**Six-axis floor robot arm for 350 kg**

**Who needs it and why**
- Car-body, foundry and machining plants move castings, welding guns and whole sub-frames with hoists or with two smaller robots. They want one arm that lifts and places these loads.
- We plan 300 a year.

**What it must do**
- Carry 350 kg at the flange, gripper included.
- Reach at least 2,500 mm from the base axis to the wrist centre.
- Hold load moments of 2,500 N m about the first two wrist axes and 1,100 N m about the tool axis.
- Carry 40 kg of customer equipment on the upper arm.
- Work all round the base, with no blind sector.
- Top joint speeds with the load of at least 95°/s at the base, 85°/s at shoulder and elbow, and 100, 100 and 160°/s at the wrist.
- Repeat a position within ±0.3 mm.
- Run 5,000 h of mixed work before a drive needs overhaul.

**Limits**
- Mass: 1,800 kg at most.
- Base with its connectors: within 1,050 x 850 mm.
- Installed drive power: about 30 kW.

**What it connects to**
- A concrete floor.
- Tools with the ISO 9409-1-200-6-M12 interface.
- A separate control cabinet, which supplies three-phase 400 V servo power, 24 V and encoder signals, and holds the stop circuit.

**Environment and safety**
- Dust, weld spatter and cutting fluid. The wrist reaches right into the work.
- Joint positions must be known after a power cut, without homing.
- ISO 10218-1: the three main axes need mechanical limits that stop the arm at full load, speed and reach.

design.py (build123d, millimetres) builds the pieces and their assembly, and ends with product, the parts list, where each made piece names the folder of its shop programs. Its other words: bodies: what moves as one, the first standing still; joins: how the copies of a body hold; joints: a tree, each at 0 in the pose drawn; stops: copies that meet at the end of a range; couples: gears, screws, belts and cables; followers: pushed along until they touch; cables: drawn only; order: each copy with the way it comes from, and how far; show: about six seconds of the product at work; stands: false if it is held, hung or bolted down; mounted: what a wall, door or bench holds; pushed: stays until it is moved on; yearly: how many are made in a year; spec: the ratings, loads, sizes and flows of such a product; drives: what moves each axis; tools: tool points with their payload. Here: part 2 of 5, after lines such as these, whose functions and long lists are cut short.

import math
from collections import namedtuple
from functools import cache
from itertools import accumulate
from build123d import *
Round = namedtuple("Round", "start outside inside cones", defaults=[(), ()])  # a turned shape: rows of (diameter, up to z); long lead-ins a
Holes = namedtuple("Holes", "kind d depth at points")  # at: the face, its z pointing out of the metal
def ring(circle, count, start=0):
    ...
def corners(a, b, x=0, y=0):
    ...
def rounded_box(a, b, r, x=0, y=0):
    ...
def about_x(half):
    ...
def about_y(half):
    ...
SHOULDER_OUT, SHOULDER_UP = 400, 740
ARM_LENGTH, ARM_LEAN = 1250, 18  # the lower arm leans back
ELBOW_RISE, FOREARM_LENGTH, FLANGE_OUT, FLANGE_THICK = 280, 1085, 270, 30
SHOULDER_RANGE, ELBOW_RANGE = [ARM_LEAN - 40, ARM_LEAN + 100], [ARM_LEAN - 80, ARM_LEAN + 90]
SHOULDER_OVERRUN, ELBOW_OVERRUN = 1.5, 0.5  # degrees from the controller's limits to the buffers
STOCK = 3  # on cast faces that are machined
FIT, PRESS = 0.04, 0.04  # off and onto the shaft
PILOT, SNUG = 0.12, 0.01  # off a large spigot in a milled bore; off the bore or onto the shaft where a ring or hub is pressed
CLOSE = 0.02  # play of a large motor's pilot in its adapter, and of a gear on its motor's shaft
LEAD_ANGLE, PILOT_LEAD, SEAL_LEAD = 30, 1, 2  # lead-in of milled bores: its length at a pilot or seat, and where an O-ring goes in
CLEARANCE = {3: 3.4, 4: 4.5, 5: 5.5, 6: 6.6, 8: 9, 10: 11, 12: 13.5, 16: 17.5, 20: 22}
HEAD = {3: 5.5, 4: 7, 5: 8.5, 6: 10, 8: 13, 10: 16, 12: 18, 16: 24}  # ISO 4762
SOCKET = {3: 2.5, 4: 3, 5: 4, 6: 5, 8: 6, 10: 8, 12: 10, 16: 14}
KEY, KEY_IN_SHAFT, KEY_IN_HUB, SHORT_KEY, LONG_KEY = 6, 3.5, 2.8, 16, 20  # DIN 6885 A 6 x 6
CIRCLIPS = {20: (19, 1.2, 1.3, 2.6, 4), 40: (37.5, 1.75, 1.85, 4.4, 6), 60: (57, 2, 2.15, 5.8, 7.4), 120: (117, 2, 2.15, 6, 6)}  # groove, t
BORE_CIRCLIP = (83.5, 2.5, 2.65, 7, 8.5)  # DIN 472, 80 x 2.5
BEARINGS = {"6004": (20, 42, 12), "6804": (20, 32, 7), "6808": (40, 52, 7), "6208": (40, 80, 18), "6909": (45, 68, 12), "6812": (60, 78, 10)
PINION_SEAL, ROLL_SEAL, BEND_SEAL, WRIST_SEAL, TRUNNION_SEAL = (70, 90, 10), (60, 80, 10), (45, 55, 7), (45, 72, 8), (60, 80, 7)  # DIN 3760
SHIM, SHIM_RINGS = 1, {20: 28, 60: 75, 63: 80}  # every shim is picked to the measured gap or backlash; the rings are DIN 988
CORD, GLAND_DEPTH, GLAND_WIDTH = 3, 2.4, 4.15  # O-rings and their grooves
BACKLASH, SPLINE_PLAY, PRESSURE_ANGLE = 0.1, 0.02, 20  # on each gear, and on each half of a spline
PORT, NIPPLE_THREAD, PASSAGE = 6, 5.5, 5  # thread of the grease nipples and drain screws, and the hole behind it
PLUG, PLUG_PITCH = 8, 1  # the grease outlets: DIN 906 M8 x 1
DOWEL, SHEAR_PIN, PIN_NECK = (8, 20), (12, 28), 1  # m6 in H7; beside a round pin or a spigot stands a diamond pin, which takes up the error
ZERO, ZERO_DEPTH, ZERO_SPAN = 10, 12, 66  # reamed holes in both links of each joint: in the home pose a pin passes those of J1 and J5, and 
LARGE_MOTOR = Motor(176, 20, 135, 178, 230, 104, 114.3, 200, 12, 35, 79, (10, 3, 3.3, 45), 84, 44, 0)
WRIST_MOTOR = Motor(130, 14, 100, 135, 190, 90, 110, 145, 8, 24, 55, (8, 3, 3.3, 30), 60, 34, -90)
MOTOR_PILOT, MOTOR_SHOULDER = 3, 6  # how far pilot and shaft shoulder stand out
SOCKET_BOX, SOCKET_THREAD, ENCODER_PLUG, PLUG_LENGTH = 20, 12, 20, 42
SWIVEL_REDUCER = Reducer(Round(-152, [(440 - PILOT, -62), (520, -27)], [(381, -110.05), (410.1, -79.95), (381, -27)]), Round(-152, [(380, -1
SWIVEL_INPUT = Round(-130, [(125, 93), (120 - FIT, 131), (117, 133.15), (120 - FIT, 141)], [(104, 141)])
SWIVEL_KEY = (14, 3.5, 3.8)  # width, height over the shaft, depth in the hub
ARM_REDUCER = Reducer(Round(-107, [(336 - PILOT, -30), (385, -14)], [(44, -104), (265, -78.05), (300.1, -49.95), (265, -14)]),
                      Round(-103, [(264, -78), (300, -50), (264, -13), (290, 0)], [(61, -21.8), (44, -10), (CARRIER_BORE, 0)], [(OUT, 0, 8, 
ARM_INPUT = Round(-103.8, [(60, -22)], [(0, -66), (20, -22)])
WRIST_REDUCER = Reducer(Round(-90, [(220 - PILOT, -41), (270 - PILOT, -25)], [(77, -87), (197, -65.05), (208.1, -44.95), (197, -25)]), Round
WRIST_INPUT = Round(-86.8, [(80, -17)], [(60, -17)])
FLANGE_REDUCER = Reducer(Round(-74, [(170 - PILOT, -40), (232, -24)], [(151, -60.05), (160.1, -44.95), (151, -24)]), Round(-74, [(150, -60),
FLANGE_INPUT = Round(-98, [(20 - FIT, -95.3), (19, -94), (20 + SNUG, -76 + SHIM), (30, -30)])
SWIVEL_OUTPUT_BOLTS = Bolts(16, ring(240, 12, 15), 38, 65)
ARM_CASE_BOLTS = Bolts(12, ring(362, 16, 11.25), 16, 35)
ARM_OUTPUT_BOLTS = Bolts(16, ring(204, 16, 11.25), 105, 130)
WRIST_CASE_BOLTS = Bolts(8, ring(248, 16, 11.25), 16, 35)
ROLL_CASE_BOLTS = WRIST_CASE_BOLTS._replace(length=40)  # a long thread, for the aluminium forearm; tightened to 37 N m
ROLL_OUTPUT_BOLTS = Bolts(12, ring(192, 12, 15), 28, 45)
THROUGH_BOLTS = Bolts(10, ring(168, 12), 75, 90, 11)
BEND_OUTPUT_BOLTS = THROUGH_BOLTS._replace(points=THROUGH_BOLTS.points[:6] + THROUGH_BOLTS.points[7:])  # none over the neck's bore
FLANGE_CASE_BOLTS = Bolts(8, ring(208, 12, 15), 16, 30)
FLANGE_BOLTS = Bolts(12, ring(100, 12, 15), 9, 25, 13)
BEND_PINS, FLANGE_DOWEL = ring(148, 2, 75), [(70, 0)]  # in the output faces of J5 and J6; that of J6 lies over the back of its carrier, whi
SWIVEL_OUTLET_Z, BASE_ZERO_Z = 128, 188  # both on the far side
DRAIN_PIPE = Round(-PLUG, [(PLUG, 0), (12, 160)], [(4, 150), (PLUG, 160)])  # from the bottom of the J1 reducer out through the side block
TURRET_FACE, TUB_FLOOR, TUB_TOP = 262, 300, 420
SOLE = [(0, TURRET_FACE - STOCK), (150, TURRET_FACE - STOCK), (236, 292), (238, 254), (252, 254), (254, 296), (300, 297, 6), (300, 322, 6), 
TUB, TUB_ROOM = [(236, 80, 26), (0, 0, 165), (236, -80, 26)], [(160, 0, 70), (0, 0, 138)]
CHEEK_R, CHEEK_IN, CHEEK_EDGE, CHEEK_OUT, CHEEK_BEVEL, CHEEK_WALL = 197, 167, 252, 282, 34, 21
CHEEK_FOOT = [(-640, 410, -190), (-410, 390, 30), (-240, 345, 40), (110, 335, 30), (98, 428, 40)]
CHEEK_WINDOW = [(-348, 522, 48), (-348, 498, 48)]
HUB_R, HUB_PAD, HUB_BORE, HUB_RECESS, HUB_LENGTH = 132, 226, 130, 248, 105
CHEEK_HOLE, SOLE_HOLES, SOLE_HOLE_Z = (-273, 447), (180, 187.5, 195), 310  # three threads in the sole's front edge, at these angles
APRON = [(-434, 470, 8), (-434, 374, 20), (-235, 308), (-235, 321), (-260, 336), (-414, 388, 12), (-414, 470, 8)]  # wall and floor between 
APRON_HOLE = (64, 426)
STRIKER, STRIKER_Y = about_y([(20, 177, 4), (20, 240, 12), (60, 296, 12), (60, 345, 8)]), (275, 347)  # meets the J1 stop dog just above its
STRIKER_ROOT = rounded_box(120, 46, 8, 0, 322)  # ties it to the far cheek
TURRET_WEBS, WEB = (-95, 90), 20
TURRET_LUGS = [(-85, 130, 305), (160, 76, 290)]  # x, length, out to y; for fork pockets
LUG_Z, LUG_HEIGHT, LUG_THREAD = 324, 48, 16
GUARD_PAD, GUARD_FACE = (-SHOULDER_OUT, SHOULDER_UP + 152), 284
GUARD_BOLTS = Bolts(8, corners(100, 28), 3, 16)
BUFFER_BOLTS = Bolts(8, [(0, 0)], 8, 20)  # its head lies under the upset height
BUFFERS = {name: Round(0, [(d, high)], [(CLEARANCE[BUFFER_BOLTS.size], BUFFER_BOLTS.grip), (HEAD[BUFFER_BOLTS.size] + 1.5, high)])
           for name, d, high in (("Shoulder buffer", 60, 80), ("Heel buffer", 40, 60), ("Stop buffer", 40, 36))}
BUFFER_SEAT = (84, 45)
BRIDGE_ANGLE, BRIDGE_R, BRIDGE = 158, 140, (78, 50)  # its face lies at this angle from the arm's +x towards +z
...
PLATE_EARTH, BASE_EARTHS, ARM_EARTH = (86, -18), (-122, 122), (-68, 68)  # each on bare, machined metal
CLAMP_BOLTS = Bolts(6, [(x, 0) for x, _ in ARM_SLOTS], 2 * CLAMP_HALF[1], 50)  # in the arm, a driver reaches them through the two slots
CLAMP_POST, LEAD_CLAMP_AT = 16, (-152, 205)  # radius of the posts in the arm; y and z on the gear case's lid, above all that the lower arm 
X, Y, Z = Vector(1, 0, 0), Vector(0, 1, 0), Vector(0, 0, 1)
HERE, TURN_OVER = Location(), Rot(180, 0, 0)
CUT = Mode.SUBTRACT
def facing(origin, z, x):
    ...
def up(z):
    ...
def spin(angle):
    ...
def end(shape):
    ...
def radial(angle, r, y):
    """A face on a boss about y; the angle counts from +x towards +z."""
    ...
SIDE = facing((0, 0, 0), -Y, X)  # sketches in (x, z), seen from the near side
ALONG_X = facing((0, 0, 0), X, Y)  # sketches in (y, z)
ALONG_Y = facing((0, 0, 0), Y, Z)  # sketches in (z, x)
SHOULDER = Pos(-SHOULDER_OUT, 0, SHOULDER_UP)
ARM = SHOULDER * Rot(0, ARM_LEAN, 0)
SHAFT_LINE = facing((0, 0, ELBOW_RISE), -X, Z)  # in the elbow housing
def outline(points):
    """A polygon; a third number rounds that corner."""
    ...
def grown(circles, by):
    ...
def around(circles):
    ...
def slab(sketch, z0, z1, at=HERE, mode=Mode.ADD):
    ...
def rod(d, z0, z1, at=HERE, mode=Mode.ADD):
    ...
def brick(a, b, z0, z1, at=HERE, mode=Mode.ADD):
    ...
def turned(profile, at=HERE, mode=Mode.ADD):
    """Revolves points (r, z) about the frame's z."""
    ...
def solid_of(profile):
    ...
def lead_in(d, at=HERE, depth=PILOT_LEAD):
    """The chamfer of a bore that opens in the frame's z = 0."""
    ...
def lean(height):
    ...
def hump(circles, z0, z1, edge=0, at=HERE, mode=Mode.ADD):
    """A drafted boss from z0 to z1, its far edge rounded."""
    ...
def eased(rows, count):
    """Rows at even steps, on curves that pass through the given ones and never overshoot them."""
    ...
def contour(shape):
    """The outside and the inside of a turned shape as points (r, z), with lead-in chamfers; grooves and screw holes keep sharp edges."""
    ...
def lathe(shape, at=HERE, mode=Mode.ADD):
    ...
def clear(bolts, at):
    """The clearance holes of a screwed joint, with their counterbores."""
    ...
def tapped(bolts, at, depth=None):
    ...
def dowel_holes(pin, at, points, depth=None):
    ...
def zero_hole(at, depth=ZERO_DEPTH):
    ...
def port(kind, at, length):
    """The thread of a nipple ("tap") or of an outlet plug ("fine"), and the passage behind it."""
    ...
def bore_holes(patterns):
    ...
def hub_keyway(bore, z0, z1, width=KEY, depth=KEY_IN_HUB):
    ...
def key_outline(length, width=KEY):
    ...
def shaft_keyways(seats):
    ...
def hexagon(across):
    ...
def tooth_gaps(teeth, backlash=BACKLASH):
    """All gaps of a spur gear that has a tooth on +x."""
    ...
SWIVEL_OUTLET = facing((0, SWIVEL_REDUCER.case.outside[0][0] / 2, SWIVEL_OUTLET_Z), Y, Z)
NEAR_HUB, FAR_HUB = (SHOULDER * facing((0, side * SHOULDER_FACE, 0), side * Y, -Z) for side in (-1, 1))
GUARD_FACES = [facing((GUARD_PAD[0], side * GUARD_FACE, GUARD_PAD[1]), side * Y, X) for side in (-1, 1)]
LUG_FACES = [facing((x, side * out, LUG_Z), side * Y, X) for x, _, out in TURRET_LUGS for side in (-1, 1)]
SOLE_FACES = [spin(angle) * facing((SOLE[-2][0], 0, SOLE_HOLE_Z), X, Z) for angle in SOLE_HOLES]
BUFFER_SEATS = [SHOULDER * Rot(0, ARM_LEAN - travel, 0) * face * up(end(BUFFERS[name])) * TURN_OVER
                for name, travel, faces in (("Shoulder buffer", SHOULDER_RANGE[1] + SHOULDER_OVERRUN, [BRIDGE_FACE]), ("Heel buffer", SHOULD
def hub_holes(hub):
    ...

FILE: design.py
TURRET_HOLES = [*clear(SWIVEL_OUTPUT_BOLTS, up(TUB_FLOOR)), *tapped(SWIVEL_COVER_BOLTS, up(TUB_TOP)), *hub_holes(NEAR_HUB), *hub_holes(FAR_HUB),
                *(Holes("tap", GUARD_BOLTS.size, 16, face, GUARD_BOLTS.points) for face in GUARD_FACES), *(Holes("tap", LUG_THREAD, 24, face, [(0, 0)]) for face in LUG_FACES),
                *(h for seat in BUFFER_SEATS for h in tapped(BUFFER_BOLTS, seat)), Holes("tap", 12, 16, SIDE * up(CHEEK_OUT), [CHEEK_HOLE]), *(Holes("tap", 8, 14, face, [(0, 0)]) for face in SOLE_FACES),
                dowel_holes(DOWEL, up(TUB_TOP), SWIVEL_DOWELS, DOWEL[1] / 2), zero_hole(facing((0, STRIKER_Y[1], BASE_ZERO_Z), Y, Z), STRIKER_Y[1] - STRIKER_Y[0]),
                zero_hole(ARM * radial(ARM_ZERO_ANGLE, CHEEK_R, FOOT_ZERO_Y + ZERO_SPAN))]


def cheek_outline(inset=0, bevel=0):
    return around(grown([(-SHOULDER_OUT, SHOULDER_UP, CHEEK_R - bevel), *CHEEK_FOOT], -inset))


@cache
def cheek_pocket():
    """What is cored out of the near cheek from its inner side."""
    with BuildPart() as pocket:
        slab(cheek_outline(CHEEK_WALL), CHEEK_IN - 10, CHEEK_EDGE, SIDE)
        rod(2 * HUB_R, 0, CHEEK_OUT, SHOULDER * SIDE, CUT)
        slab(around(grown(CHEEK_WINDOW, 12)), CHEEK_IN + 30, CHEEK_OUT, SIDE, CUT)
    return pocket.part


@cache
def turret_casting():
    with BuildPart() as cheek:
        loft([SIDE * up(CHEEK_IN) * cheek_outline(), SIDE * up(CHEEK_EDGE) * cheek_outline(lean(CHEEK_EDGE - CHEEK_IN)), SIDE * up(CHEEK_OUT) * cheek_outline(12, CHEEK_BEVEL - 12)], ruled=True)
        hump(rounded_box(124, 52, 10, *GUARD_PAD), CHEEK_EDGE + 2, GUARD_FACE + STOCK, at=SIDE)
        add(cheek_pocket(), mode=CUT)
        rod(HUB_PAD, -STOCK, 10, NEAR_HUB)
        rod(HUB_BORE - 2 * STOCK, -10, 140, NEAR_HUB, CUT)
        slab(around(CHEEK_WINDOW), CHEEK_IN, CHEEK_OUT + 10, SIDE, CUT)
        for x, length, out in TURRET_LUGS:
            hump(rounded_box(length, LUG_HEIGHT + 4, 6, x, LUG_Z), 230, out, 3, SIDE)
    with BuildPart() as turret:
        turned(SOLE)
        slab(around(TUB), TUB_FLOOR, TUB_TOP + STOCK)
        slab(outline(APRON), -CHEEK_IN - 12, CHEEK_IN + 12, SIDE)
        for seat in BUFFER_SEATS:
            rod(BUFFER_SEAT[0], -BUFFER_SEAT[1], 0, seat)
        for web, y in ((BRIDGE_WEB, BRIDGE_WEB_Y), (HEEL_WEB, HEEL_Y)):
            for side in (-1, 1):
                slab(outline(web), side * y - STOP_WEB / 2, side * y + STOP_WEB / 2, SIDE)
        rod(APRON_HOLE[0], -450, -405, ALONG_X * Pos(0, APRON_HOLE[1]), CUT)
        for x in TURRET_WEBS:
            brick(WEB, 2 * CHEEK_EDGE + 10, TUB_FLOOR + 10, TUB_TOP - 10, Pos(x, 0))
        slab(outline(STRIKER), -STRIKER_Y[0], -STRIKER_Y[1], SIDE)
        slab(around(STRIKER_ROOT), -CHEEK_EDGE, -STRIKER_Y[0], SIDE)
        add(cheek.part)
        add(mirror(cheek.part, Plane.XZ, mode=Mode.PRIVATE))
        slab(around(TUB_ROOM), TUB_FLOOR + STOCK, TUB_TOP + 10, mode=CUT)
        rod(170 - 2 * STOCK, 240, TUB_TOP, mode=CUT)
    return turret.part


def make_turret():
    with BuildPart() as turret:
        add(turret_casting())
        rod(380, TURRET_FACE - 2 * STOCK, TURRET_FACE, mode=CUT)
        rod(SWIVEL_REDUCER.carrier.outside[-1][0] + PILOT, TURRET_FACE, TUB_TOP, mode=CUT)
        lead_in(SWIVEL_REDUCER.carrier.outside[-1][0] + PILOT, up(TURRET_FACE) * TURN_OVER)
        rod(270, TUB_FLOOR, TUB_FLOOR + 2 * STOCK, mode=CUT)
        slab(around(grown(TUB, 1)), TUB_TOP, TUB_TOP + 2 * STOCK, mode=CUT)
        for hub, pad, shim in zip((NEAR_HUB, FAR_HUB), GUARD_FACES, (0, SHIM)):
            rod(HUB_BORE, -10, 140, hub, CUT)
            rod(HUB_PAD + 1, -2 * STOCK, shim, hub, CUT)
            rod(HUB_RECESS, HUB_LENGTH, 140, hub, CUT)
            lead_in(HUB_BORE, hub * up(HUB_LENGTH), SEAL_LEAD)
            brick(130, 58, 0, 2 * STOCK, pad, CUT)
        bore_holes(TURRET_HOLES)
    return turret.part


# ---------------------------------------------------------------- lower arm
FOOT_FACES = [facing((0, side * FOOT_FACE, 0), side * Y, -Z) for side in (-1, 1)]
HEAD_SEAT = facing((0, HEAD_FACE, ARM_LENGTH), -Y, -Z)
HEAD_COVER_FACE = facing((0, HEAD_BACK, ARM_LENGTH), Y, -Z)
STOP_FACE = facing((STOP_AT[0], STOP_SEAT_Y, STOP_AT[1]), -Y, X)
STOP_FLANK = STOP_FACE * Pos(STOP_WIDTH / 2, 0, STOP_BUFFER_UP) * spin(STOP_TAPER) * facing((0, 0, 0), X, -Y)
RIB_FACE = up(ARM_LENGTH) * Rot(0, -RIB_ANGLE, 0) * facing((RIB_R, RIB_Y, 0), -Z, X)
HEAD_AXIS = up(ARM_LENGTH) * ALONG_Y
ARM_POCKET = (ARM_REDUCER.case.outside[0][0] + PILOT, ARM_REDUCER.case.outside[0][1] - ARM_REDUCER.case.start + POCKET_GAP)
FLOOR_THICK = FOOT_FACE - ARM_POCKET[1] - POCKET_FLOOR
FOOT_OUTLETS = [facing((FOOT_OUTLET[0], side * POCKET_FLOOR, FOOT_OUTLET[1]), -side * Y, X) for side in (-1, 1)]
HEAD_OUTLET = up(ARM_LENGTH) * radial(0, HEAD_R - 1.2, HEAD_FACE + ARM_POCKET[1] - POCKET_GAP)
POST_FACE, ARM_EARTH_FACE = SIDE * Pos(0, ARM_SLOTS[0][1]), HEAD_COVER_FACE * Pos(*ARM_EARTH) * spin(45)
ARM_HOLES = [*(h for face in (*FOOT_FACES, HEAD_SEAT) for h in tapped(ARM_CASE_BOLTS, face)), *tapped(HEAD_COVER_BOLTS, HEAD_COVER_FACE), *tapped(STOP_BOLTS, STOP_FACE),
             *(Holes("fine", PLUG, FLOOR_THICK, outlet * up(-FLOOR_THICK) * TURN_OVER, [(0, 0)]) for outlet in FOOT_OUTLETS), *port("fine", HEAD_OUTLET, HEAD_R - ARM_POCKET[0] / 2 + 2),
             zero_hole(radial(ARM_ZERO_ANGLE, FOOT_R, FOOT_ZERO_Y)), zero_hole(up(ARM_LENGTH) * radial(ARM_ZERO_ANGLE, HEAD_R, HEAD_ZERO_Y)),
             *tapped(CLAMP_BOLTS, POST_FACE), *tapped(EARTH_BOLTS, ARM_EARTH_FACE), Holes("tap", 16, 22, SIDE * up(-STOP_PAD_Y[1]), [STOP_PAD_HOLE])]


def wedge(length, corner, play=0):
    """The stop block's outline, which narrows towards J3."""
    taper, reach = math.radians(STOP_TAPER), length / 2 - corner
    return about_y([((STOP_WIDTH + play) / 2 - y * math.tan(taper) - corner / math.cos(taper), y, corner) for y in (-reach, reach)])


STOP_SEAT = wedge(STOP_LENGTH + 20, 9, STOP_PLAY)


def corner_curve(start, corner, finish):
    """The poles of a quarter of an ellipse that rounds this corner."""
    return [start, start + 0.55 * (corner - start), finish + 0.55 * (corner - finish), finish]


def arm_section(z, half, near, far, edge, across, deep, front):
    third, flanks = (far - deep - ARM_PARTING) / 3, []
    for side, out in ((1, half), (-1, front)):
        wall = lambda x, y: Vector(side * (x - lean(y - ARM_PARTING)), y, z)
        flanks.append([corner_curve(wall(half - edge, near), wall(half, near), wall(half, near + edge)), [wall(half, near + edge), wall(half, ARM_PARTING)],
                       [wall(half, ARM_PARTING), wall(half, ARM_PARTING + third), wall(out, far - deep - third), wall(out, far - deep)],
                       corner_curve(wall(out, far - deep), wall(out, far), wall(out - across, far))])
    sides = [[flank[k][k] for flank in flanks] for k in (0, -1)]
    return Face(Wire([Edge.make_bezier(*poles) for poles in (sides[0], *flanks[0], sides[1], *flanks[1][::-1])]))


def arm_rows():
    """The skin at close steps; the neck's flanks run tangent into the head's circle."""
    rows = []
    for z, neck, *sizes, front in eased(ARM_ROWS, 64):
        head = math.sqrt(max(HEAD_R ** 2 - (ARM_LENGTH - z) ** 2, 0))
        half = max(neck, head) + max(NECK_BLEND - abs(neck - head), 0) ** 2 / (4 * NECK_BLEND)
        rows.append((z, half, *sizes, max(front, half)))
    return rows


def arm_room_rows():
    """The core, one wall inside the skin; below the crank every fourth row is enough."""
    skin, rows = arm_rows(), []
    for below, (z, half, near, far, *radii, front), above in zip(skin, skin[1:], skin[2:] + skin[-1:]):
        wall = lambda k: ARM_WALLS[k in (2, 3)] * math.hypot(1, (above[k] - below[k]) / (above[0] - below[0]) * (above[0] > z))
        rows.append((z, half - wall(1), near + wall(2), far - wall(3), *(max(r - ARM_WALLS[1], ARM_ROOM_CORNER) for r in radii), front - wall(-1)))
    return [row for row in rows if ARM_ROOM_FROM < row[0] < ARM_CRANK][::4] + [row for row in rows if row[0] >= ARM_CRANK]


def arm_body(rows, ruled=False):
    """A loft up to the J3 axis, whose last section turns about that axis to close the head."""
    sections = [arm_section(*row) for row in rows]
    loft(sections, ruled)
    revolve(split(sections[-1], Plane.YZ, Keep.BOTTOM, mode=Mode.PRIVATE), Axis.Z.located(HEAD_AXIS), 180)


def drum(r, y0, y1, edge0, edge1):
    """Half section of a boss about y, drafted both ways from the arm's parting."""
    return solid_of([(r - lean(ARM_PARTING - y0), y0, edge0), (r, ARM_PARTING), (r - lean(y1 - ARM_PARTING), y1, edge1)])


@cache
def arm_skin():
    with BuildPart() as rib:
        loft([RIB_FACE * around(RIB_TOP), facing((RIB_TAIL_AT[0], RIB_Y, RIB_TAIL_AT[1]), Z, -X) * around(RIB_TAIL)], ruled=True)
        fillet(rib.faces().sort_by(Axis.Z)[-1].edges(), RIB_EDGE)
    with BuildPart() as skin:
        arm_body(arm_rows())
        turned(drum(FOOT_R, -FOOT_FACE - STOCK, FOOT_FACE + STOCK, 4, 4), ALONG_Y)
        hump(STOP_PAD, -HEAD_FACE - 6, -STOP_PAD_Y[1], 6, SIDE)
        for side in (-1, 1):
            hump(HEEL, side * SLOT_HALF, side * (FOOT_FACE - STOCK), at=SIDE)
        add(rib.part)
    return skin.part


@cache
def arm_room():
    with BuildPart() as room:
        arm_body(arm_room_rows(), ruled=True)
        for side in (-1, 1):
            rod(2 * FOOT_R - 6, side * SLOT_HALF, side * FOOT_FACE, ALONG_Y, CUT)
        slab(around([(0, SLOT_TOP - SLOT_HALF, SLOT_HALF), (0, -FOOT_R - 20, SLOT_HALF)]), -300, 300, ALONG_X)
        for side in (-1, 1):
            rod(2 * POCKET_BOSS, side * POCKET_FLOOR, side * FOOT_FACE, ALONG_Y, CUT)
        slab(around(rounded_box(*BRIDGE, 8, BRIDGE_R, -BRIDGE[1] / 2)), -SLOT_HALF + 20, SLOT_HALF - 20, SIDE * spin(BRIDGE_ANGLE), CUT)
        for x, z in ARM_SLOTS:
            hump([(x, z, CLAMP_POST)], -FOOT_FACE, 0, at=SIDE, mode=CUT)
        rod(2 * HEAD_R - 4, HEAD_FACE, HEAD_FLOOR, HEAD_AXIS, CUT)
        slab(around(wedge(STOP_LENGTH + 16, 10, 14)), STOP_SEAT_Y - STOP_PAD_Y[0], STOP_SEAT_Y, STOP_FACE * Pos(0, -15), CUT)
        rod(HEAD_COVER_BOSS[0], -HEAD_COVER_BOSS[1], 0, HEAD_COVER_FACE, CUT)
        rod(ARM_HOLE[0], 100, 180, SIDE * Pos(0, ARM_HOLE[1]))
        rod(HEAD_OPENING, -40, 40, HEAD_COVER_FACE)
    return room.part


def arm_pockets(stock):
    """The three reducer pockets, as cored or as bored."""
    for face in (*FOOT_FACES, HEAD_SEAT):
        rod(ARM_POCKET[0] - 2 * stock, -ARM_POCKET[1], 30, face, CUT)


def make_lower_arm():
    with BuildPart() as arm:
        add(arm_skin())
        add(arm_room(), mode=CUT)
        arm_pockets(0)
        for face in (*FOOT_FACES, HEAD_SEAT):
            rod(FOOT_SEAT, 0, 20, face, CUT)
            lead_in(ARM_POCKET[0], face)
        rod(HEAD_BACK_SEAT, 0, 20, HEAD_COVER_FACE, CUT)
        slab(around(STOP_SEAT), 0, 60, STOP_FACE, CUT)
        for x, z in ARM_SLOTS:
            slab(key_outline(*ARM_SLOT), 0, 50, SIDE * Pos(x, z, 100) * spin(90), CUT)
        bore_holes(ARM_HOLES)
    return arm.part


# ---------------------------------------------------------------- elbow housing
ELBOW_HUB = facing((0, ELBOW_FACE, 0), -Y, -Z)
CASE_END_FACE = ALONG_X * up(CASE_REAR)
ROOT_FACE = SHAFT_LINE * up(FOREARM_ROOT)
JUNCTION_FACE = facing((JUNCTION_AT[0], CASE_PAD_FACE, JUNCTION_AT[1]), Y, X)
TOP_FACE = Pos(TOP_PAD_AT, 0, TOP_PAD_FACE)
ELBOW_SEATS = [Rot(0, ARM_LEAN - travel - side * ELBOW_OVERRUN, 0) * up(-ARM_LENGTH) * face * up(end(BUFFERS["Stop buffer"])) * TURN_OVER
               for side, travel, face in zip((-1, 1), ELBOW_RANGE, (RIB_FACE, STOP_FLANK))]
ELBOW_HOLES = [*hub_holes(ELBOW_HUB), *(h for seat in ELBOW_SEATS for h in tapped(BUFFER_BOLTS, seat)), *tapped(FOREARM_BOLTS, ROOT_FACE, FOREARM_THREAD), *tapped(LID_BOLTS, CASE_END_FACE), dowel_holes(DOWEL, CASE_END_FACE, LID_DOWELS, DOWEL[1] / 2),
               Holes("tap", 10, 14, TOP_FACE, corners(60, 90)), *tapped(JUNCTION_BOLTS, JUNCTION_FACE, 11), Holes("drill", 20, 48, SIDE * up(-BARREL_NEAR), [ELBOW_LUG[0][:2]]),
               zero_hole(radial(ARM_ZERO_ANGLE - ARM_LEAN, BARREL_R + 2, HEAD_ZERO_Y - ZERO_SPAN)), Holes("tap", 6, 7, SIDE * up(CASE_FLANGE[0]), CASE_HOLES)]


def case_loft(inset):
    rows = [(x, *(v for circle in half for v in circle)) for x, half in CASE_SECTIONS.items()]
    sections = [(x, about_y([tuple(v[k:k + 3]) for k in range(0, len(v), 3)])) for x, *v in eased(rows, 12)]
    loft([ALONG_X * up(x) * around(grown(circles, -inset)) for x, circles in sections])


def stop_lug(seat, circles, span):
    plane = Plane(seat)
    across = plane.z_dir.cross(plane.x_dir)
    with BuildPart() as lug:
        slab(around(circles), *(across.Y * (y - seat.position.Y) for y in span), facing(seat.position, across, plane.x_dir))
        fillet(lug.faces().filter_by(Axis.Y).edges(), 3)
    return lug.part

@cache
def elbow_skin():
    with BuildPart() as skin:
        case_loft(0)
        hump(CASE_END, CASE_REAR + STOCK, CASE_END_AT, 20, ALONG_X)
        turned(solid_of([(CASE_FLANGE[0] - 14, FOREARM_ROOT - CASE_FLANGE[1] - 12), (CASE_FLANGE[0], FOREARM_ROOT - CASE_FLANGE[1], 10), (CASE_FLANGE[0], FOREARM_ROOT + STOCK)]), SHAFT_LINE)
        hump(rounded_box(*TOP_PAD, 16, TOP_PAD_AT), 430, TOP_PAD_FACE)
        for boss in CASE_BOSSES:
            hump(boss, 170, CASE_PAD_FACE, 2, SIDE)
        hump(rounded_box(*CASE_PAD, 14, *CASE_PAD_AT), -170, -CASE_PAD_FACE - STOCK, at=SIDE)
        turned(solid_of([(BARREL_R + 1, ELBOW_FACE - 2), (BARREL_R + 1 + lean(200), 220)]), ALONG_Y, CUT)  # room for the arm's head
        turned(solid_of([(BARREL_R - 7, BARREL_NEAR, 10), (BARREL_R + 2, 0), (BARREL_R + 1.5, ELBOW_FACE - 2)]), ALONG_Y)
        rod(HUB_PAD + 20, -STOCK, 10, ELBOW_HUB)
        hump(ELBOW_LUG, ELBOW_LUG_Y, -BARREL_NEAR - 2, 6, SIDE)
        hump(ELBOW_WEB, 20, 178, 8, SIDE)
        for seat, (circles, span) in zip(ELBOW_SEATS, ELBOW_STOPS):
            add(stop_lug(seat, circles, span))
        brick(120, 200, ELBOW_REST, ELBOW_REST + 50, ALONG_X * Pos(0, 40), CUT)
    return skin.part


@cache
def elbow_room():
    with BuildPart() as room:
        case_loft(CASE_WALL)
        brick(400, 700, CASE_FRONT, CASE_FRONT + 32, ALONG_X * Pos(0, 300), CUT)
        slab(around(grown(CASE_END, -CASE_RIM)), CASE_END_AT + 16, CASE_REAR + 30, ALONG_X)
        brick(400, 700, *BULKHEAD, ALONG_X * Pos(0, 300), CUT)
        rod(FOREARM_PILOT - 2 * STOCK, 100, FOREARM_ROOT + 30, SHAFT_LINE)
        rod(2 * (BARREL_R + CASE_WALL + 4), -200, 200, ALONG_Y, CUT)
        rod(72, -BULKHEAD[1] - 5, -BULKHEAD[0] + 5, SHAFT_LINE)
    return room.part


def barrel_hollows(stock):
    turned(solid_of([(BARREL_RECESS - 12, HUB_LENGTH + stock, 10), (BARREL_RECESS, -BARREL_NEAR + ELBOW_FACE), (BARREL_RECESS + 4, 240)]), ELBOW_HUB, CUT)
    turned([(HUB_R - 4, -10), (HUB_R, HUB_LENGTH - 18, 10), (BARREL_RIB - 6, HUB_LENGTH - 18, 10), (BARREL_RIB, -10)], ELBOW_HUB, CUT)
    rod(HUB_BORE - 2 * stock, -10, 140, ELBOW_HUB, CUT)


@cache
def elbow_casting():
    with BuildPart() as housing:
        add(elbow_skin())
        add(elbow_room(), mode=CUT)
        barrel_hollows(STOCK)
        for angle in STOP_RIBS:
            brick(BARREL_RIB - HUB_R + 12, STOP_RIB, 4 - ELBOW_FACE, HUB_LENGTH - ELBOW_FACE - 10, SIDE * spin(angle) * Pos((BARREL_RIB + HUB_R) / 2, 0))
    return housing.part


def make_elbow_housing():
    with BuildPart() as housing:
        add(elbow_casting())
        rod(HUB_BORE, -10, 140, ELBOW_HUB, CUT)
        rod(HUB_PAD + 24, -2 * STOCK, 0, ELBOW_HUB, CUT)
        rod(HUB_RECESS, HUB_LENGTH, 140, ELBOW_HUB, CUT)
        for mouth in (up(HUB_LENGTH), TURN_OVER):
            lead_in(HUB_BORE, ELBOW_HUB * mouth, SEAL_LEAD)
        rod(2 * CASE_FLANGE[0] + 4, 0, 2 * STOCK, ROOT_FACE, CUT)
        rod(FOREARM_PILOT, -FOREARM_SPIGOT - 2, 0, ROOT_FACE, CUT)
        lead_in(FOREARM_PILOT, ROOT_FACE)
        slab(around(grown(CASE_END, 2)), 0, 2 * STOCK, CASE_END_FACE, CUT)
        rod(GEAR_ROOM, -CASE_REAR, -BULKHEAD[1], SHAFT_LINE, CUT)
        rod(BEARINGS["6812"][1] - SNUG, -BULKHEAD[1] - 1, -BULKHEAD[1] + BEARINGS["6812"][2], SHAFT_LINE, CUT)
        lead_in(BEARINGS["6812"][1] - SNUG, SHAFT_LINE * up(-BULKHEAD[1]) * TURN_OVER)
        brick(CASE_PAD[0] + 4, CASE_PAD[1] + 4, -CASE_PAD_FACE, -CASE_PAD_FACE - 2 * STOCK, SIDE * Pos(*CASE_PAD_AT), CUT)
        bore_holes(ELBOW_HOLES)
    return housing.part


# ---------------------------------------------------------------- junction box
GLAND_WALL, JUNCTION_RIM, RAIL_FACE = ALONG_X * up(JUNCTION_BOX[0] / 2), up(JUNCTION_BOX[2]), Pos(RAIL_AT[0], 0, RAIL_AT[1])
GLAND_HOLES = [Holes("fine", size, 2 * JUNCTION_WALL, GLAND_WALL, [(y, z) for d, y, z in GLANDS + INLETS if GLAND_SIZES[d][0] == size]) for size in sorted({size for size, _ in GLAND_SIZES.values()})]
JUNCTION_HOLES = [*tapped(JUNCTION_LID_BOLTS, JUNCTION_RIM), *clear(JUNCTION_BOLTS, up(JUNCTION_WALL)), *tapped(RAIL_BOLTS, RAIL_FACE)]


@cache
def junction_casting():
    long, wide, high = JUNCTION_BOX
    with BuildPart() as box:
        hump(rounded_box(long + 2 * STOCK, wide, JUNCTION_CORNER, STOCK), high + STOCK, -STOCK)
        hump(JUNCTION_ROOM, high + STOCK, JUNCTION_WALL, 3, mode=CUT)
        for _, y in RAIL_BOLTS.points:
            hump([(RAIL_AT[0], y, RAIL_BOSS)], JUNCTION_WALL, RAIL_AT[1])
    return box.part


def make_junction_box():
    with BuildPart() as box:
        add(junction_casting())
        brick(2 * JUNCTION_BOX[0], 2 * JUNCTION_BOX[1], 0, JUNCTION_BOX[2], Pos(-JUNCTION_BOX[0] / 2, 0), Mode.INTERSECT)  # floor, rim and gland wall are milled
        bore_holes(JUNCTION_HOLES + GLAND_HOLES)
    return box.part


# ---------------------------------------------------------------- forearm and wrist castings
COLLAR_R = FOREARM_SKIN[-1][0]
FOREARM_PORT = facing((0, COLLAR_R, FOREARM_PORT_AT), Y, Z)
FOREARM_PAD_FACES = [facing((top, 0, z), X, Z) for z, top in FOREARM_PADS]
FOREARM_HOLES = [*clear(FOREARM_BOLTS, up(FOREARM_ROOT + FOREARM_BOLTS.grip)), *tapped(ROLL_CASE_BOLTS, up(FOREARM_TIP)), *(Holes("tap", 8, 11, face, FOREARM_PAD_THREADS) for face in FOREARM_PAD_FACES),
                 *port("tap", FOREARM_PORT, COLLAR_R - FOREARM_ROOM[-1][0] + 1), zero_hole(facing((0, -COLLAR_R, FOREARM_ZERO_AT), -Y, Z))]
ROLL_SEAL_AT = FOREARM_WALL[1] - ROLL_SEAL[2]
WRIST_POCKET = (WRIST_REDUCER.case.outside[0][0] + PILOT, WRIST_REDUCER.case.outside[0][1] - WRIST_REDUCER.case.start + 1)
FOREARM_TURNED = Round(FOREARM_ROOT - FOREARM_SPIGOT, [(FOREARM_PILOT - PILOT, FOREARM_ROOT), (FOREARM_FLANGE[0], FOREARM_ROOT + FOREARM_FLANGE[1]), (FOREARM_SEAT, FOREARM_TIP)])


@cache
def forearm_skin():
    with BuildPart() as skin:
        turned(solid_of(FOREARM_SKIN))
        for face in FOREARM_PAD_FACES:
            hump(rounded_box(*FOREARM_PAD, 10), -34, 0, 3, face)
    return skin.part


def make_forearm():
    with BuildPart() as forearm:
        add(forearm_skin())
        turned(solid_of(FOREARM_ROOM), mode=CUT)
        turned(solid_of(contour(FOREARM_TURNED)[0]), mode=Mode.INTERSECT)
        rod(WRIST_POCKET[0], FOREARM_TIP - WRIST_POCKET[1], FOREARM_TIP, mode=CUT)
        lead_in(WRIST_POCKET[0], up(FOREARM_TIP))
        rod(FOREARM_THROAT, *FOREARM_WALL, mode=CUT)
        rod(ROLL_SEAL[1], ROLL_SEAL_AT, FOREARM_WALL[1], mode=CUT)
        lead_in(ROLL_SEAL[1], up(FOREARM_WALL[1]))
        bore_holes(FOREARM_HOLES)
    return forearm.part


BEND_SEAT, KNUCKLE_FACE = ALONG_Y * up(BEND_FACE), facing((0, KNUCKLE_NEAR, 0), -Y, Z)
KNUCKLE_THICK, OVER_NECK = BEND_FACE - KNUCKLE_FLANGE[0][1], BEND_OUTPUT_BOLTS.points[5:7]  # two threads are blind; the others go through the flange
WRIST_PILOT, BEND_PILOT_DEPTH = WRIST_REDUCER.carrier.outside[-1][0] + PILOT, end(WRIST_REDUCER.carrier) + 1
CARTRIDGE_SEAT, NECK_BORE_END = CARTRIDGE.outside[0][1] + SHIM, CARTRIDGE.outside[3][1] + 2
CARTRIDGE_FACE = up(CARTRIDGE_SEAT) * TURN_OVER
WRIST_BODY_HOLES = [*clear(ROLL_OUTPUT_BOLTS, up(NECK_SEAT[1])), dowel_holes(SHEAR_PIN, BEND_SEAT, BEND_PINS), *tapped(CARTRIDGE_BOLTS, CARTRIDGE_FACE),
                    Holes("tap", BEND_OUTPUT_BOLTS.size, 17.5, BEND_SEAT, OVER_NECK), Holes("tap", BEND_OUTPUT_BOLTS.size, KNUCKLE_THICK, BEND_SEAT, [p for p in BEND_OUTPUT_BOLTS.points if p not in OVER_NECK]),
                    zero_hole(facing((0, -NECK[0][0], FOREARM_ZERO_AT + ZERO_SPAN - FOREARM_LENGTH), -Y, Z)), zero_hole(SIDE * Pos(0, NECK_ZERO, NECK_BOSS[1]))]


@cache
def wrist_body_casting():
    with BuildPart() as body:
        turned(solid_of(NECK))
        turned(solid_of([(KNUCKLE_R - 8, KNUCKLE_NEAR - STOCK), (KNUCKLE_R, KNUCKLE_NEAR + 10, 10), *KNUCKLE_FLANGE]), ALONG_Y)
        hump([(0, NECK_ZERO, NECK_BOSS[0])], KNUCKLE_ROOM, NECK_BOSS[1], at=SIDE)
        lathe(Round(ROLL_FACE - 10, [(WRIST_PILOT - 2 * STOCK, CARTRIDGE_SEAT - STOCK), (NECK_BORE - 2 * STOCK, NECK_BORE_END), (NECK_CORE, 0)]), mode=CUT)
        turned(solid_of([(36, KNUCKLE_NEAR - 10), (36, KNUCKLE_FLOOR), (KNUCKLE_ROOM, KNUCKLE_FLOOR, 5), (KNUCKLE_ROOM, BEND_FACE + 10)]), ALONG_Y, CUT)
    return body.part


def make_wrist_body():
    with BuildPart() as body:
        add(wrist_body_casting())
        rod(240, ROLL_FACE - 2 * STOCK, ROLL_FACE, mode=CUT)
        turned(corners(40, 2 * STOCK, NECK_SEAT[0] / 2 + 20, NECK_SEAT[1] + STOCK), mode=CUT)
        rod(WRIST_PILOT, ROLL_FACE, CARTRIDGE_SEAT, mode=CUT)
        lead_in(WRIST_PILOT, up(ROLL_FACE) * TURN_OVER)
        rod(NECK_BORE, ROLL_FACE, NECK_BORE_END + 1, mode=CUT)
        lead_in(NECK_BORE, CARTRIDGE_FACE, SEAL_LEAD)
        rod(DRUM_THROAT + 4, 0, 10, BEND_SEAT, CUT)
        rod(WRIST_PILOT, -BEND_PILOT_DEPTH, 0, BEND_SEAT, CUT)
        lead_in(WRIST_PILOT, BEND_SEAT)
        rod(2 * KNUCKLE_R, KNUCKLE_NEAR - 2 * STOCK, KNUCKLE_NEAR, ALONG_Y, CUT)
        for (d, depth), mouth in zip(KNUCKLE_SEATS, (0, KNUCKLE_SEATS[0][1])):
            rod(d, -depth, 0, KNUCKLE_FACE, CUT)
            lead_in(d, KNUCKLE_FACE * up(-mouth))
        bore_holes(WRIST_BODY_HOLES)
    return body.part


NEARWARD = facing((0, 0, 0), -Y, Z)  # sketches in (z, -x)
CROSS_AXES = [facing((0, 0, z), -Y, -Z) for z in (0, CROSS_OFFSET)]
DRUM_SEAT = BEND_FACE - WRIST_REDUCER.case.outside[1][1]
BARREL_FACE = TWIST_FACE + FLANGE_REDUCER.case.outside[0][1]
BARREL_POCKET = (FLANGE_REDUCER.case.outside[0][0] + PILOT, FLANGE_REDUCER.case.outside[0][1] - FLANGE_REDUCER.case.start + 1)
WRIST_COVER_FACE = NEARWARD * up(-SIDE_CASE_FACE)
WRIST_IDLER_SEAT = facing((0, SIDE_CASE_FLOOR, CROSS_OFFSET / 2), -Y, -Z)
POINTER_FACE, POINTER_ZERO = facing((POINTER_SEAT, 0, POINTER_AT), X, Z), (POINTER_BOLTS.points[0][0], 0)
TILT_HOLES = [*tapped(POINTER_BOLTS, POINTER_FACE), *tapped(WRIST_CASE_BOLTS, ALONG_Y * up(DRUM_SEAT), DRUM_SEAT - DRUM_NEAR), *tapped(DRUM_COVER_BOLTS, ALONG_Y * up(DRUM_FAR)), *tapped(FLANGE_CASE_BOLTS, up(BARREL_FACE)),
              *tapped(WRIST_COVER_BOLTS, WRIST_COVER_FACE), *(h for axis in CROSS_AXES for h in tapped(TRUNNION_BOLTS, axis * up(-SIDE_CASE_FLOOR), SIDE_CASE_IN - SIDE_CASE_FLOOR)),
              Holes("ream", 20, SIDE_CASE_IN - SIDE_CASE_FLOOR, WRIST_IDLER_SEAT, [(0, 0)]), Holes("ream", 12, 14, ALONG_Y * up(SIDE_CASE_IN - 3) * TURN_OVER, [(z, -x) for z, x in PIN_HOLES]),
              zero_hole(WRIST_COVER_FACE * Pos(NECK_ZERO, 0), SIDE_CASE_IN - SIDE_CASE_FACE), zero_hole(POINTER_FACE * Pos(*POINTER_ZERO))]


@cache
def tilt_casting():
    with BuildPart() as housing:
        turned(BARREL)
        turned(solid_of([(NOSE_R, SIDE_CASE_IN - 5), (NOSE_R, 22, 14)]), up(CROSS_OFFSET) * ALONG_Y)
        slab(around(DRUM_BRIDGE), DRUM_NEAR, DRUM_FAR + STOCK, ALONG_Y)
        slab(outline([(150, DRUM_FAR + 4), (BARREL_FACE, 119), (BARREL_FACE, DRUM_FAR + 4)]), -120, 120, facing((0, 0, 0), -X, Z), CUT)
        slab(around(SIDE_CASE), SIDE_CASE_FACE - STOCK, SIDE_CASE_IN, ALONG_Y)
        hump(rounded_box(26, 48, 5, POINTER_BOLTS.points[0][0]), -20, 0, at=POINTER_FACE)
        slab(around(PIN_LUG), SIDE_CASE_IN - 3, SIDE_CASE_IN + 11, ALONG_Y)
        slab(around(grown(SIDE_CASE_ROOM, -STOCK)), SIDE_CASE_FACE - 10, SIDE_CASE_FLOOR - STOCK, ALONG_Y, CUT)
        turned(solid_of([(DRUM_THROAT / 2 - STOCK, DRUM_NEAR - 1), (DRUM_THROAT / 2 - STOCK, DRUM_SEAT + STOCK), (DRUM_BORE / 2 - STOCK, DRUM_SEAT + STOCK), (DRUM_BORE / 2 - STOCK, DRUM_FAR + 10)]), ALONG_Y, CUT)
        rod(BARREL_POCKET[0] - 2 * STOCK, BARREL_FACE - BARREL_POCKET[1], BARREL_FACE + 10, mode=CUT)
        rod(2 * NOSE_ROOM, -45, 6, up(CROSS_OFFSET) * ALONG_Y, CUT)
        rod(2 * NOSE_ROOM - 1, CROSS_OFFSET, BARREL_FACE, mode=CUT)
        for axis in CROSS_AXES:
            rod(TRUNNION_BORE - 2 * STOCK, 40 if axis.position.Z else -SIDE_CASE_IN, 110, axis, CUT)
    return housing.part


def make_tilt_housing():
    with BuildPart() as housing:
        add(tilt_casting())
        rod(240, BARREL_FACE, BARREL_FACE + 2 * STOCK, mode=CUT)
        rod(BARREL_POCKET[0], BARREL_FACE - BARREL_POCKET[1], BARREL_FACE, mode=CUT)
        rod(2 * DRUM_R + 30, DRUM_FAR, DRUM_FAR + 2 * STOCK, ALONG_Y, CUT)
        rod(DRUM_BORE, DRUM_SEAT, DRUM_FAR, ALONG_Y, CUT)
        rod(DRUM_THROAT, DRUM_NEAR, DRUM_SEAT, ALONG_Y, CUT)
        slab(around(grown(SIDE_CASE, 2)), 0, 2 * STOCK, WRIST_COVER_FACE, CUT)
        slab(around(SIDE_CASE_ROOM), SIDE_CASE_FACE, SIDE_CASE_FLOOR, ALONG_Y, CUT)
        for axis in CROSS_AXES:
            rod(TRUNNION_BORE, 44 if axis.position.Z else -SIDE_CASE_IN, 110, axis, CUT)
            lead_in(TRUNNION_BORE, axis * up(-SIDE_CASE_FLOOR), SEAL_LEAD)
        lead_in(BARREL_POCKET[0], up(BARREL_FACE))
        lead_in(DRUM_BORE, ALONG_Y * up(DRUM_FAR), SEAL_LEAD)
        bore_holes(TILT_HOLES)
    return housing.part


# ---------------------------------------------------------------- bought units
def motor_section(motor, inset=0):
    """The square frame, its corners relieved for the flange screws."""
    with BuildSketch() as flat:
        RectangleRounded(motor.frame - 2 * inset, motor.frame - 2 * inset, 6)
        with PolarLocations(motor.circle / 2 + 0.6 * motor.screw, 4, 45):
            Circle(1.9 * motor.screw, mode=CUT)
        fillet(flat.vertices(), 2)
    return flat.sketch


def make_motor_stator(motor):
    with BuildPart() as stator:
        slab(around(rounded_box(motor.frame, motor.frame, motor.screw)), 0, motor.flange)
        rod(motor.pilot, -MOTOR_PILOT, 0)
        slab(motor_section(motor, 3), motor.flange, motor.stator)
        rod(motor.rotor + 1, motor.flange, motor.stator - 10, mode=CUT)
        rod(motor.shaft + 5.1, -MOTOR_PILOT, motor.stator, mode=CUT)
        bore_holes([Holes("drill", CLEARANCE[motor.screw], motor.flange, up(motor.flange), ring(motor.circle, 4, 45))])
    return stator.part


def power_socket(motor):
    return facing((motor.frame / 2 + SOCKET_BOX, 0, motor.stator + 4), X, -Z)


def encoder_socket(motor):
    return spin(motor.encoder_side) * facing((motor.cap_d / 2 + 6, 0, (motor.brake + motor.cap) / 2), X, -Z)


def make_motor_brake(motor):
    with BuildPart() as brake:
        slab(motor_section(motor), motor.stator, motor.brake)
        chamfer(brake.edges().group_by(Axis.Z)[-1], 1.5)
        slab(around(rounded_box(motor.plug + 14, motor.plug + 14, 5)), -SOCKET_BOX - 3, 0, power_socket(motor))
        rod(motor.plug - 8, 0, SOCKET_THREAD, power_socket(motor))
        rod(motor.rotor + 11, motor.stator + 18, motor.stator + 26, mode=CUT)  # room of the friction disc
        rod(motor.shaft + 5.1, motor.stator, motor.brake, mode=CUT)
    return brake.part


def make_motor_encoder(motor):
    with BuildPart() as encoder:
        turned(solid_of([(motor.cap_d / 2 + 8, motor.brake), (motor.cap_d / 2 + 8, motor.brake + 8, 2), (motor.cap_d / 2, motor.brake + 8), (motor.cap_d / 2 - 2, motor.cap, 8)]))
        brick(ENCODER_PLUG + 6, ENCODER_PLUG + 6, -14, 0, encoder_socket(motor))
        rod(ENCODER_PLUG - 4, 0, 8, encoder_socket(motor))
        rod(motor.cap_d - 30, motor.brake, motor.cap - 16, mode=CUT)
    return encoder.part


def make_motor_rotor(motor):
    width, high, _, length = motor.key
    with BuildPart() as rotor:
        lathe(Round(-motor.shaft_end, [(motor.shaft - CLOSE, -MOTOR_SHOULDER + 0.5), (motor.shaft + 5, motor.flange + 1), (motor.rotor, motor.stator - 11), (motor.shaft + 5, motor.stator + 19),
                                       (motor.rotor + 10, motor.stator + 25), (12, motor.brake + 16), (motor.cap_d - 40, motor.brake + 18)]))  # shaft, magnets, brake disc, encoder disc
        slab(key_outline(length, width - FIT), -2, high, facing((motor.shaft / 2, 0, -MOTOR_SHOULDER - 3 - length / 2), X, Z))
        rod(end_screw(motor), -motor.shaft_end, -motor.shaft_end + 28, mode=CUT)
    return rotor.part


def end_screw(motor):
    return 10 if motor is LARGE_MOTOR else 8


def plug_mouth(d):
    """Where the lead leaves an angled plug."""
    return facing((1.9 * d, 0, 1.5 * d), X, Z)


def make_angled_plug(d, thread, deep):
    with BuildPart() as plug:
        with BuildLine() as path:
            FilletPolyline((0, 0, 0), (0, 0, 1.5 * d), (1.5 * d, 0, 1.5 * d), radius=0.55 * d)
        with BuildSketch():
            Circle(0.43 * d)
        sweep(path=path.line)
        lathe(Round(0, [(d, 0.5 * d)]))
        lathe(Round(-0.7 * d, [(d, -0.3 * d), (0.7 * d, 0)]), plug_mouth(d))
        rod(thread, 0, deep, mode=CUT)
    return plug.part


def make_round(shape, holes=()):
    with BuildPart() as piece:
        lathe(shape)
        bore_holes(holes)
    return piece.part


def case_holes(reducer, bolts):
    return clear(bolts, up(end(reducer.case)))


def make_straight_plug():
    with BuildPart() as plug:
        lathe(Round(0, [(ENCODER_PLUG, 14), (ENCODER_PLUG - 4, 30), (12, PLUG_LENGTH)], [(ENCODER_PLUG - 4, 8), (0, PLUG_LENGTH)]))
    return plug.part


SWIVEL_CARRIER_HOLES = tapped(SWIVEL_OUTPUT_BOLTS, HERE)
ARM_CARRIER_HOLES = tapped(ARM_OUTPUT_BOLTS, HERE) + tapped(CENTRING_BOLTS, up(CENTRING_SLEEVE.start))
WRIST_CARRIER_HOLES = tapped(ROLL_OUTPUT_BOLTS, HERE, 21)
FLANGE_CARRIER_HOLES = tapped(FLANGE_BOLTS, HERE)
WRIST_CARRIER_PINS = dowel_holes(SHEAR_PIN, HERE, [(-z, x) for z, x in BEND_PINS], SHEAR_PIN[1] / 2)
FLANGE_CARRIER_PIN = dowel_holes(DOWEL, HERE, FLANGE_DOWEL, DOWEL[1] / 2)
SWIVEL_CASE_PORT = port("fine", up(-TURRET_FACE) * SWIVEL_OUTLET, 30)
ROLL_OUTLET = facing((-DRUM_BORE / 2, 0, end(WRIST_REDUCER.case) - WRIST_CASE_BOLTS.grip / 2), -X, Z)  # at J5 the drum shuts it
WRIST_CASE_PORT = port("fine", ROLL_OUTLET, 37)
TWIST_OUTLET = facing((-FLANGE_REDUCER.case.outside[-1][0] / 2, 0, end(FLANGE_REDUCER.case) - FLANGE_CASE_BOLTS.grip / 2), -X, Z)  # underneath: grease leaves through the case flange of the J6 reducer
FLANGE_CASE_PORT = port("fine", TWIST_OUTLET, 41)
WRIST_CARRIER_BACK = up(WRIST_REDUCER.carrier.start) * TURN_OVER
WRIST_CASE_WINDOWS = [Holes("drill", HEAD[THROUGH_BOLTS.size] + 2, 4, WRIST_CARRIER_BACK * up(4), THROUGH_BOLTS.points)]
INPUT_DEPTH = HUB_LENGTH + end(ADAPTER)  # from a reducer's output face to its motor's flange
FLANGE_INPUT_KEY = (20, -85, SHORT_KEY)


def make_swivel_input():
    with BuildPart() as sleeve:
        lathe(SWIVEL_INPUT)
        slab(key_outline(34, SWIVEL_KEY[0] - FIT), -2, SWIVEL_KEY[1], facing((CENTRE_GEAR.inside[0][0] / 2, 0, SWIVEL_INPUT.outside[0][1] + 19), X, Z))
    return sleeve.part


def make_arm_input():
    with BuildPart() as stage:
        lathe(ARM_INPUT)
        with BuildSketch(Plane.XY.offset(INPUT_DEPTH + INPUT_TEETH.start - 1)):
            Circle(INPUT_GEAR.outside[0][0] / 2 + 0.3)
            add(tooth_gaps(INPUT_TEETH, -BACKLASH / 2), mode=CUT)
            Circle(INPUT_TEETH.module * (INPUT_TEETH.count - 2) / 2)
        extrude(amount=40, mode=CUT)
    return stage.part


def make_wrist_input():
    with BuildPart() as sleeve:
        lathe(WRIST_INPUT)
        hub_keyway(WRIST_INPUT.inside[0][0], WRIST_INPUT.start, end(WRIST_INPUT))
    return sleeve.part


def make_flange_input():
    with BuildPart() as shaft:
        lathe(FLANGE_INPUT)
        shaft_keyways([FLANGE_INPUT_KEY])
    return shaft.part


def make_bearing_ring(number, inner):
    bore, outside, width = BEARINGS[number]
    across = lambda part: bore + part * (outside - bore)
    with BuildPart() as piece:
        if inner:
            lathe(Round(0, [(across(0.33), 0.3 * width), (across(0.7), 0.7 * width), (across(0.33), width)], [(bore, width)]))
        else:
            lathe(Round(0, [(outside, width)], [(across(0.5), 0.3 * width - 0.05), (across(0.7) + 0.1, 0.7 * width + 0.05), (across(0.5), width)]))
    return piece.part


def make_seal(size):
    """Its lip faces +z."""
    r, h, w = size[0] / 2, (size[1] - size[0]) / 2, size[2]
    with BuildPart() as seal:
        turned([(r + a * h, b * w) for a, b in [(0.93, 0), (1, 0.1), (1, 1), (0.76, 1), (0.72, 0.28)]] + [(r + a * w, b * w) for a, b in [(0.3, 0.28), (0.36, 0.9), (0.23, 0.95), (0, 0.72), (0.2, 0.28), (0.22, 0)]])
    return seal.part


def make_o_ring(bore):
    """As it sits in the groove of a spigot that fills this bore."""
    with BuildPart() as seal:
        with Locations(up(GLAND_WIDTH / 2)):
            Torus(bore / 2 - GLAND_DEPTH / 2, CORD / 2)
    return seal.part


def make_circlip(shaft):
    groove, thick, _, back, lug = CIRCLIPS[shaft]
    inner = groove / 2
    with BuildPart() as clip:
        with BuildSketch():
            with Locations((0, 0.2 * back)):
                Circle(inner + 0.8 * back)
            with Locations((0, -0.6 * inner)):
                Rectangle(2.9 * lug, inner + lug, align=(Align.CENTER, Align.MAX))
            Circle(inner + lug, mode=Mode.INTERSECT)
            Circle(inner, mode=CUT)
            Rectangle(0.9 * lug, inner + 2 * lug, align=(Align.CENTER, Align.MAX), mode=CUT)
        extrude(amount=thick)
    return clip.part

def make_bore_circlip():
    groove, thick, _, back, lug = BORE_CIRCLIP
    outer = groove / 2
    with BuildPart() as clip:
        with BuildSketch():
            Rectangle(groove, groove)
            with Locations((0, -0.2 * back)):
                Circle(outer - 0.8 * back, mode=CUT)
            with Locations((0, lug - outer)):
                Rectangle(3.2 * lug, lug, align=(Align.CENTER, Align.MAX))
            Circle(outer, mode=Mode.INTERSECT)
            Rectangle(1.2 * lug, groove, align=(Align.CENTER, Align.MAX), mode=CUT)
        extrude(amount=thick)
    return clip.part


def make_key(length):
    with BuildPart() as key:
        slab(key_outline(length), 0, KEY)
    return key.part


@cache
def make_screw(size, length):
    with BuildPart() as screw:
        turned(solid_of([(size / 2 - 0.6, -length), (size / 2, 0.6 - length), (size / 2, 0), (HEAD[size] / 2, 0), (HEAD[size] / 2, 0.9 * size), (0.44 * HEAD[size], size)]))
        slab(hexagon(SOCKET[size]), 0.45 * size, size, mode=CUT)
    return screw.part


def make_grease_nipple():
    with BuildPart() as nipple:
        slab(hexagon(7), 0, 3, spin(30))
        turned(solid_of([(PORT / 2 - 0.6, -NIPPLE_THREAD), (PORT / 2, 0.6 - NIPPLE_THREAD), (PORT / 2, 3), (2.45, 4.4), (2.45, 5.8), (3.25, 6.8), (3.25, 7.9), (1.6, 10.5)]))
        rod(2.5, -NIPPLE_THREAD, 3, mode=CUT)
    return nipple.part


def make_angled_nipple():
    """Its head leans 45 degrees towards +x."""
    with BuildPart() as nipple:
        slab(hexagon(9), 0, 8, spin(30))
        turned(solid_of([(PORT / 2 - 0.6, -NIPPLE_THREAD), (PORT / 2, 0.6 - NIPPLE_THREAD), (PORT / 2, 0)]))
        turned(solid_of([(3, 0), (3, 5), (2.45, 6.4), (2.45, 7.8), (3.25, 8.8), (3.25, 9.9), (1.6, 12.5)]), up(4.5) * Rot(0, 45, 0))
        rod(2.5, -NIPPLE_THREAD, 4.5, mode=CUT)
    return nipple.part


def make_outlet_plug():
    """Its taper seals in the thread, and is drawn straight"""
    with BuildPart() as plug:
        lathe(Round(-PLUG, [(PLUG, 0)]))
        slab(hexagon(PLUG / 2), -PLUG / 2, 0, mode=CUT)
    return plug.part


def make_drain_pipe():
    with BuildPart() as pipe:
        slab(hexagon(14), DRAIN_PIPE.inside[0][1], end(DRAIN_PIPE))
        rod(PLUG, 0, end(DRAIN_PIPE), mode=CUT)
        lathe(DRAIN_PIPE)
    return pipe.part


def make_washer(bore, outside, thick):
    with BuildPart() as washer:
        rod(outside, 0, thick)
        rod(bore, 0, thick, mode=CUT)
    return washer.part


def make_shim_ring(bore):
    return make_washer(bore + 0.1, SHIM_RINGS[bore] - 0.1, SHIM)


def make_dowel(size):
    d, length = size
    with BuildPart() as dowel:
        rod(d + SNUG, 0, length)
        chamfer(dowel.edges().filter_by(GeomType.CIRCLE), d / 10)
    return dowel.part


def make_diamond_pin(size):
    """A round shank, m6, and beyond a neck a head, g6, that is relieved to two lands, which face +y and -y."""
    d, length = size
    with BuildPart() as pin:
        rod(d + SNUG, 0, length / 2 - PIN_NECK)
        rod(d - PIN_NECK, length / 2 - PIN_NECK, length / 2)
        rod(d - SNUG, length / 2, length)
        ends = pin.edges().filter_by(GeomType.CIRCLE).sort_by(Axis.Z)
        chamfer([ends[0], ends[-1]], d / 10)
        for angle in (0, 180):
            slab(outline(about_x([(d, 0.6 * d), (0.1 * d, 0.6 * d), (0.4 * d, 0)])), length / 2, length, spin(angle), CUT)
    return pin.part


def make_standoff():
    length, shank = STANDOFF
    with BuildPart() as standoff:
        rod(shank, 0, length)
        rod(3, 0, length, mode=CUT)
    return standoff.part


def make_battery_pack():
    with BuildPart() as pack:
        brick(*BATTERY_PACK[:2], 0, BATTERY_BOLTS.grip)
        slab(around(rounded_box(BATTERY_PACK[0] - 22, BATTERY_PACK[1], 4)), 0, BATTERY_PACK[2])
        bore_holes(clear(BATTERY_BOLTS, up(BATTERY_BOLTS.grip)))
    return pack.part


def make_connector(kind):
    """Bulkhead housing with its insert; the contacts and their grip frame stand behind the plate."""
    long, wide, high = kind.size
    with BuildPart() as connector:
        slab(around(rounded_box(long, wide, 4)), 0, kind.bolts.grip)
        slab(around(rounded_box(long - 20, wide - 1, 6)), 0, high)
        slab(around(rounded_box(long - 28, wide - 8, 3)), high - 16, high, mode=CUT)
        brick(kind.cutout[0] - 4, kind.cutout[1] - 4, -CONNECTOR_BACK, 0)
        bore_holes(clear(kind.bolts, up(kind.bolts.grip)))
    return connector.part


def lug_mouth():
    _, _, barrel, length = EARTH_LUG
    return facing((length, 0, barrel / 2), X, Y)


def make_earth_lug():
    eye, thick, barrel, length = EARTH_LUG
    with BuildPart() as lug:
        slab(around([(0, 0, eye / 2), (length / 2, 0, 0.4 * barrel)]), 0, thick)
        rod(barrel, -length / 2, 0, lug_mouth())
        rod(EARTH_BOLTS.size + 0.4, 0, thick, mode=CUT)
    return lug.part


def make_earth_nut():
    with BuildPart() as nut:
        slab(hexagon(10), 0, 5.2)
        turned(solid_of([(5, 0), (6, 0.8), (6, 4.4), (5, 5.2)]), mode=Mode.INTERSECT)
        rod(EARTH_BOLTS.size, 0, 5.2, mode=CUT)
    return nut.part


def make_cable_gland(d):
    """Drawn tight on a lead of this diameter."""
    size, across = GLAND_SIZES[d]
    with BuildPart() as gland:
        turned(solid_of([(size / 2, -GLAND_THREAD), (size / 2, 0), (across / 2 - 1, 0), (across / 2 - 1, GLAND_LENGTH, 3)]))
        for z0, z1 in ((0, 4), (8, GLAND_LENGTH - 5)):
            slab(hexagon(across), z0, z1)
        rod(d, -GLAND_THREAD, GLAND_LENGTH, mode=CUT)
    return gland.part


def make_terminal_strip():
    wide, long, high = RAIL
    (lower, step), (upper, top) = TERMINAL_DECKS
    with BuildPart() as strip:
        brick(wide - 8, long, 0, high)
        brick(wide, long, high - RAIL_BOLTS.grip, high)
        brick(wide - 10, long, RAIL_BOLTS.grip, high, mode=CUT)
        for width, height in TERMINAL_DECKS:
            brick(width, TERMINALS * TERMINAL_PITCH, high, height)
        for apart, height in (((lower + upper) / 2, step), (upper / 2, top)):
            with Locations(up(height)), GridLocations(apart, TERMINAL_PITCH, 2, TERMINALS):
                Cylinder(3, 10, mode=CUT)  # wells of the clamp screws
        bore_holes(clear(RAIL_BOLTS, up(RAIL_BOLTS.grip)))
    return strip.part


def make_grommet(shape, leads):
    """The slit to each hole, by which a lead is laid in with its plug on, is not drawn."""
    with BuildPart() as grommet:
        lathe(shape)
        for d, x, y in leads:
            rod(d, shape.start, end(shape), Pos(x, y), CUT)
    return grommet.part


# ---------------------------------------------------------------- gears and shafts
def make_spur_gear(blank, teeth, keyway=None):
    """keyway: bore, from, to, and its width and depth if they aren't the usual."""
    with BuildPart() as gear:
        lathe(blank)
        slab(tooth_gaps(teeth), teeth.start, teeth.end, mode=CUT)
        if keyway:
            hub_keyway(*keyway)
    return gear.part


def through_keyway(blank):
    return blank.inside[0][0], blank.start, end(blank)


def motor_keyway(motor):
    width, _, depth, length = motor.key
    return motor.shaft, -MOTOR_SHOULDER - length - 4, -MOTOR_SHOULDER, width, depth


SPUR_GEARS = {
    "Centre gear": (CENTRE_GEAR, CENTRE_TEETH, (*through_keyway(CENTRE_GEAR), SWIVEL_KEY[0], SWIVEL_KEY[2])),
    "Swivel pinion": (SWIVEL_PINION, SWIVEL_TEETH, motor_keyway(LARGE_MOTOR)),
    "Input gear": (INPUT_GEAR, INPUT_TEETH, motor_keyway(LARGE_MOTOR)),
    "Roll pinion": (ROLL_PINION, ROLL_PINION_TEETH, motor_keyway(WRIST_MOTOR)),
    "Bend pinion": (BEND_PINION, BEND_PINION_TEETH, motor_keyway(WRIST_MOTOR)),
    "Twist pinion": (TWIST_PINION, TWIST_PINION_TEETH, motor_keyway(WRIST_MOTOR)),
    "Roll gear": (ROLL_GEAR, ROLL_TEETH, through_keyway(ROLL_GEAR)),
    "Bend gear": (BEND_GEAR, BEND_TEETH, through_keyway(BEND_GEAR)),
    "Twist gear": (TWIST_GEAR, TWIST_TEETH, through_keyway(TWIST_GEAR)),
    "Cross gear": (CROSS_GEAR, CROSS_TEETH, through_keyway(CROSS_GEAR)),
    "Elbow idler": (ELBOW_IDLER, ELBOW_IDLER_TEETH, None),
    "Wrist idler": (WRIST_IDLER, WRIST_IDLER_TEETH, None),
}
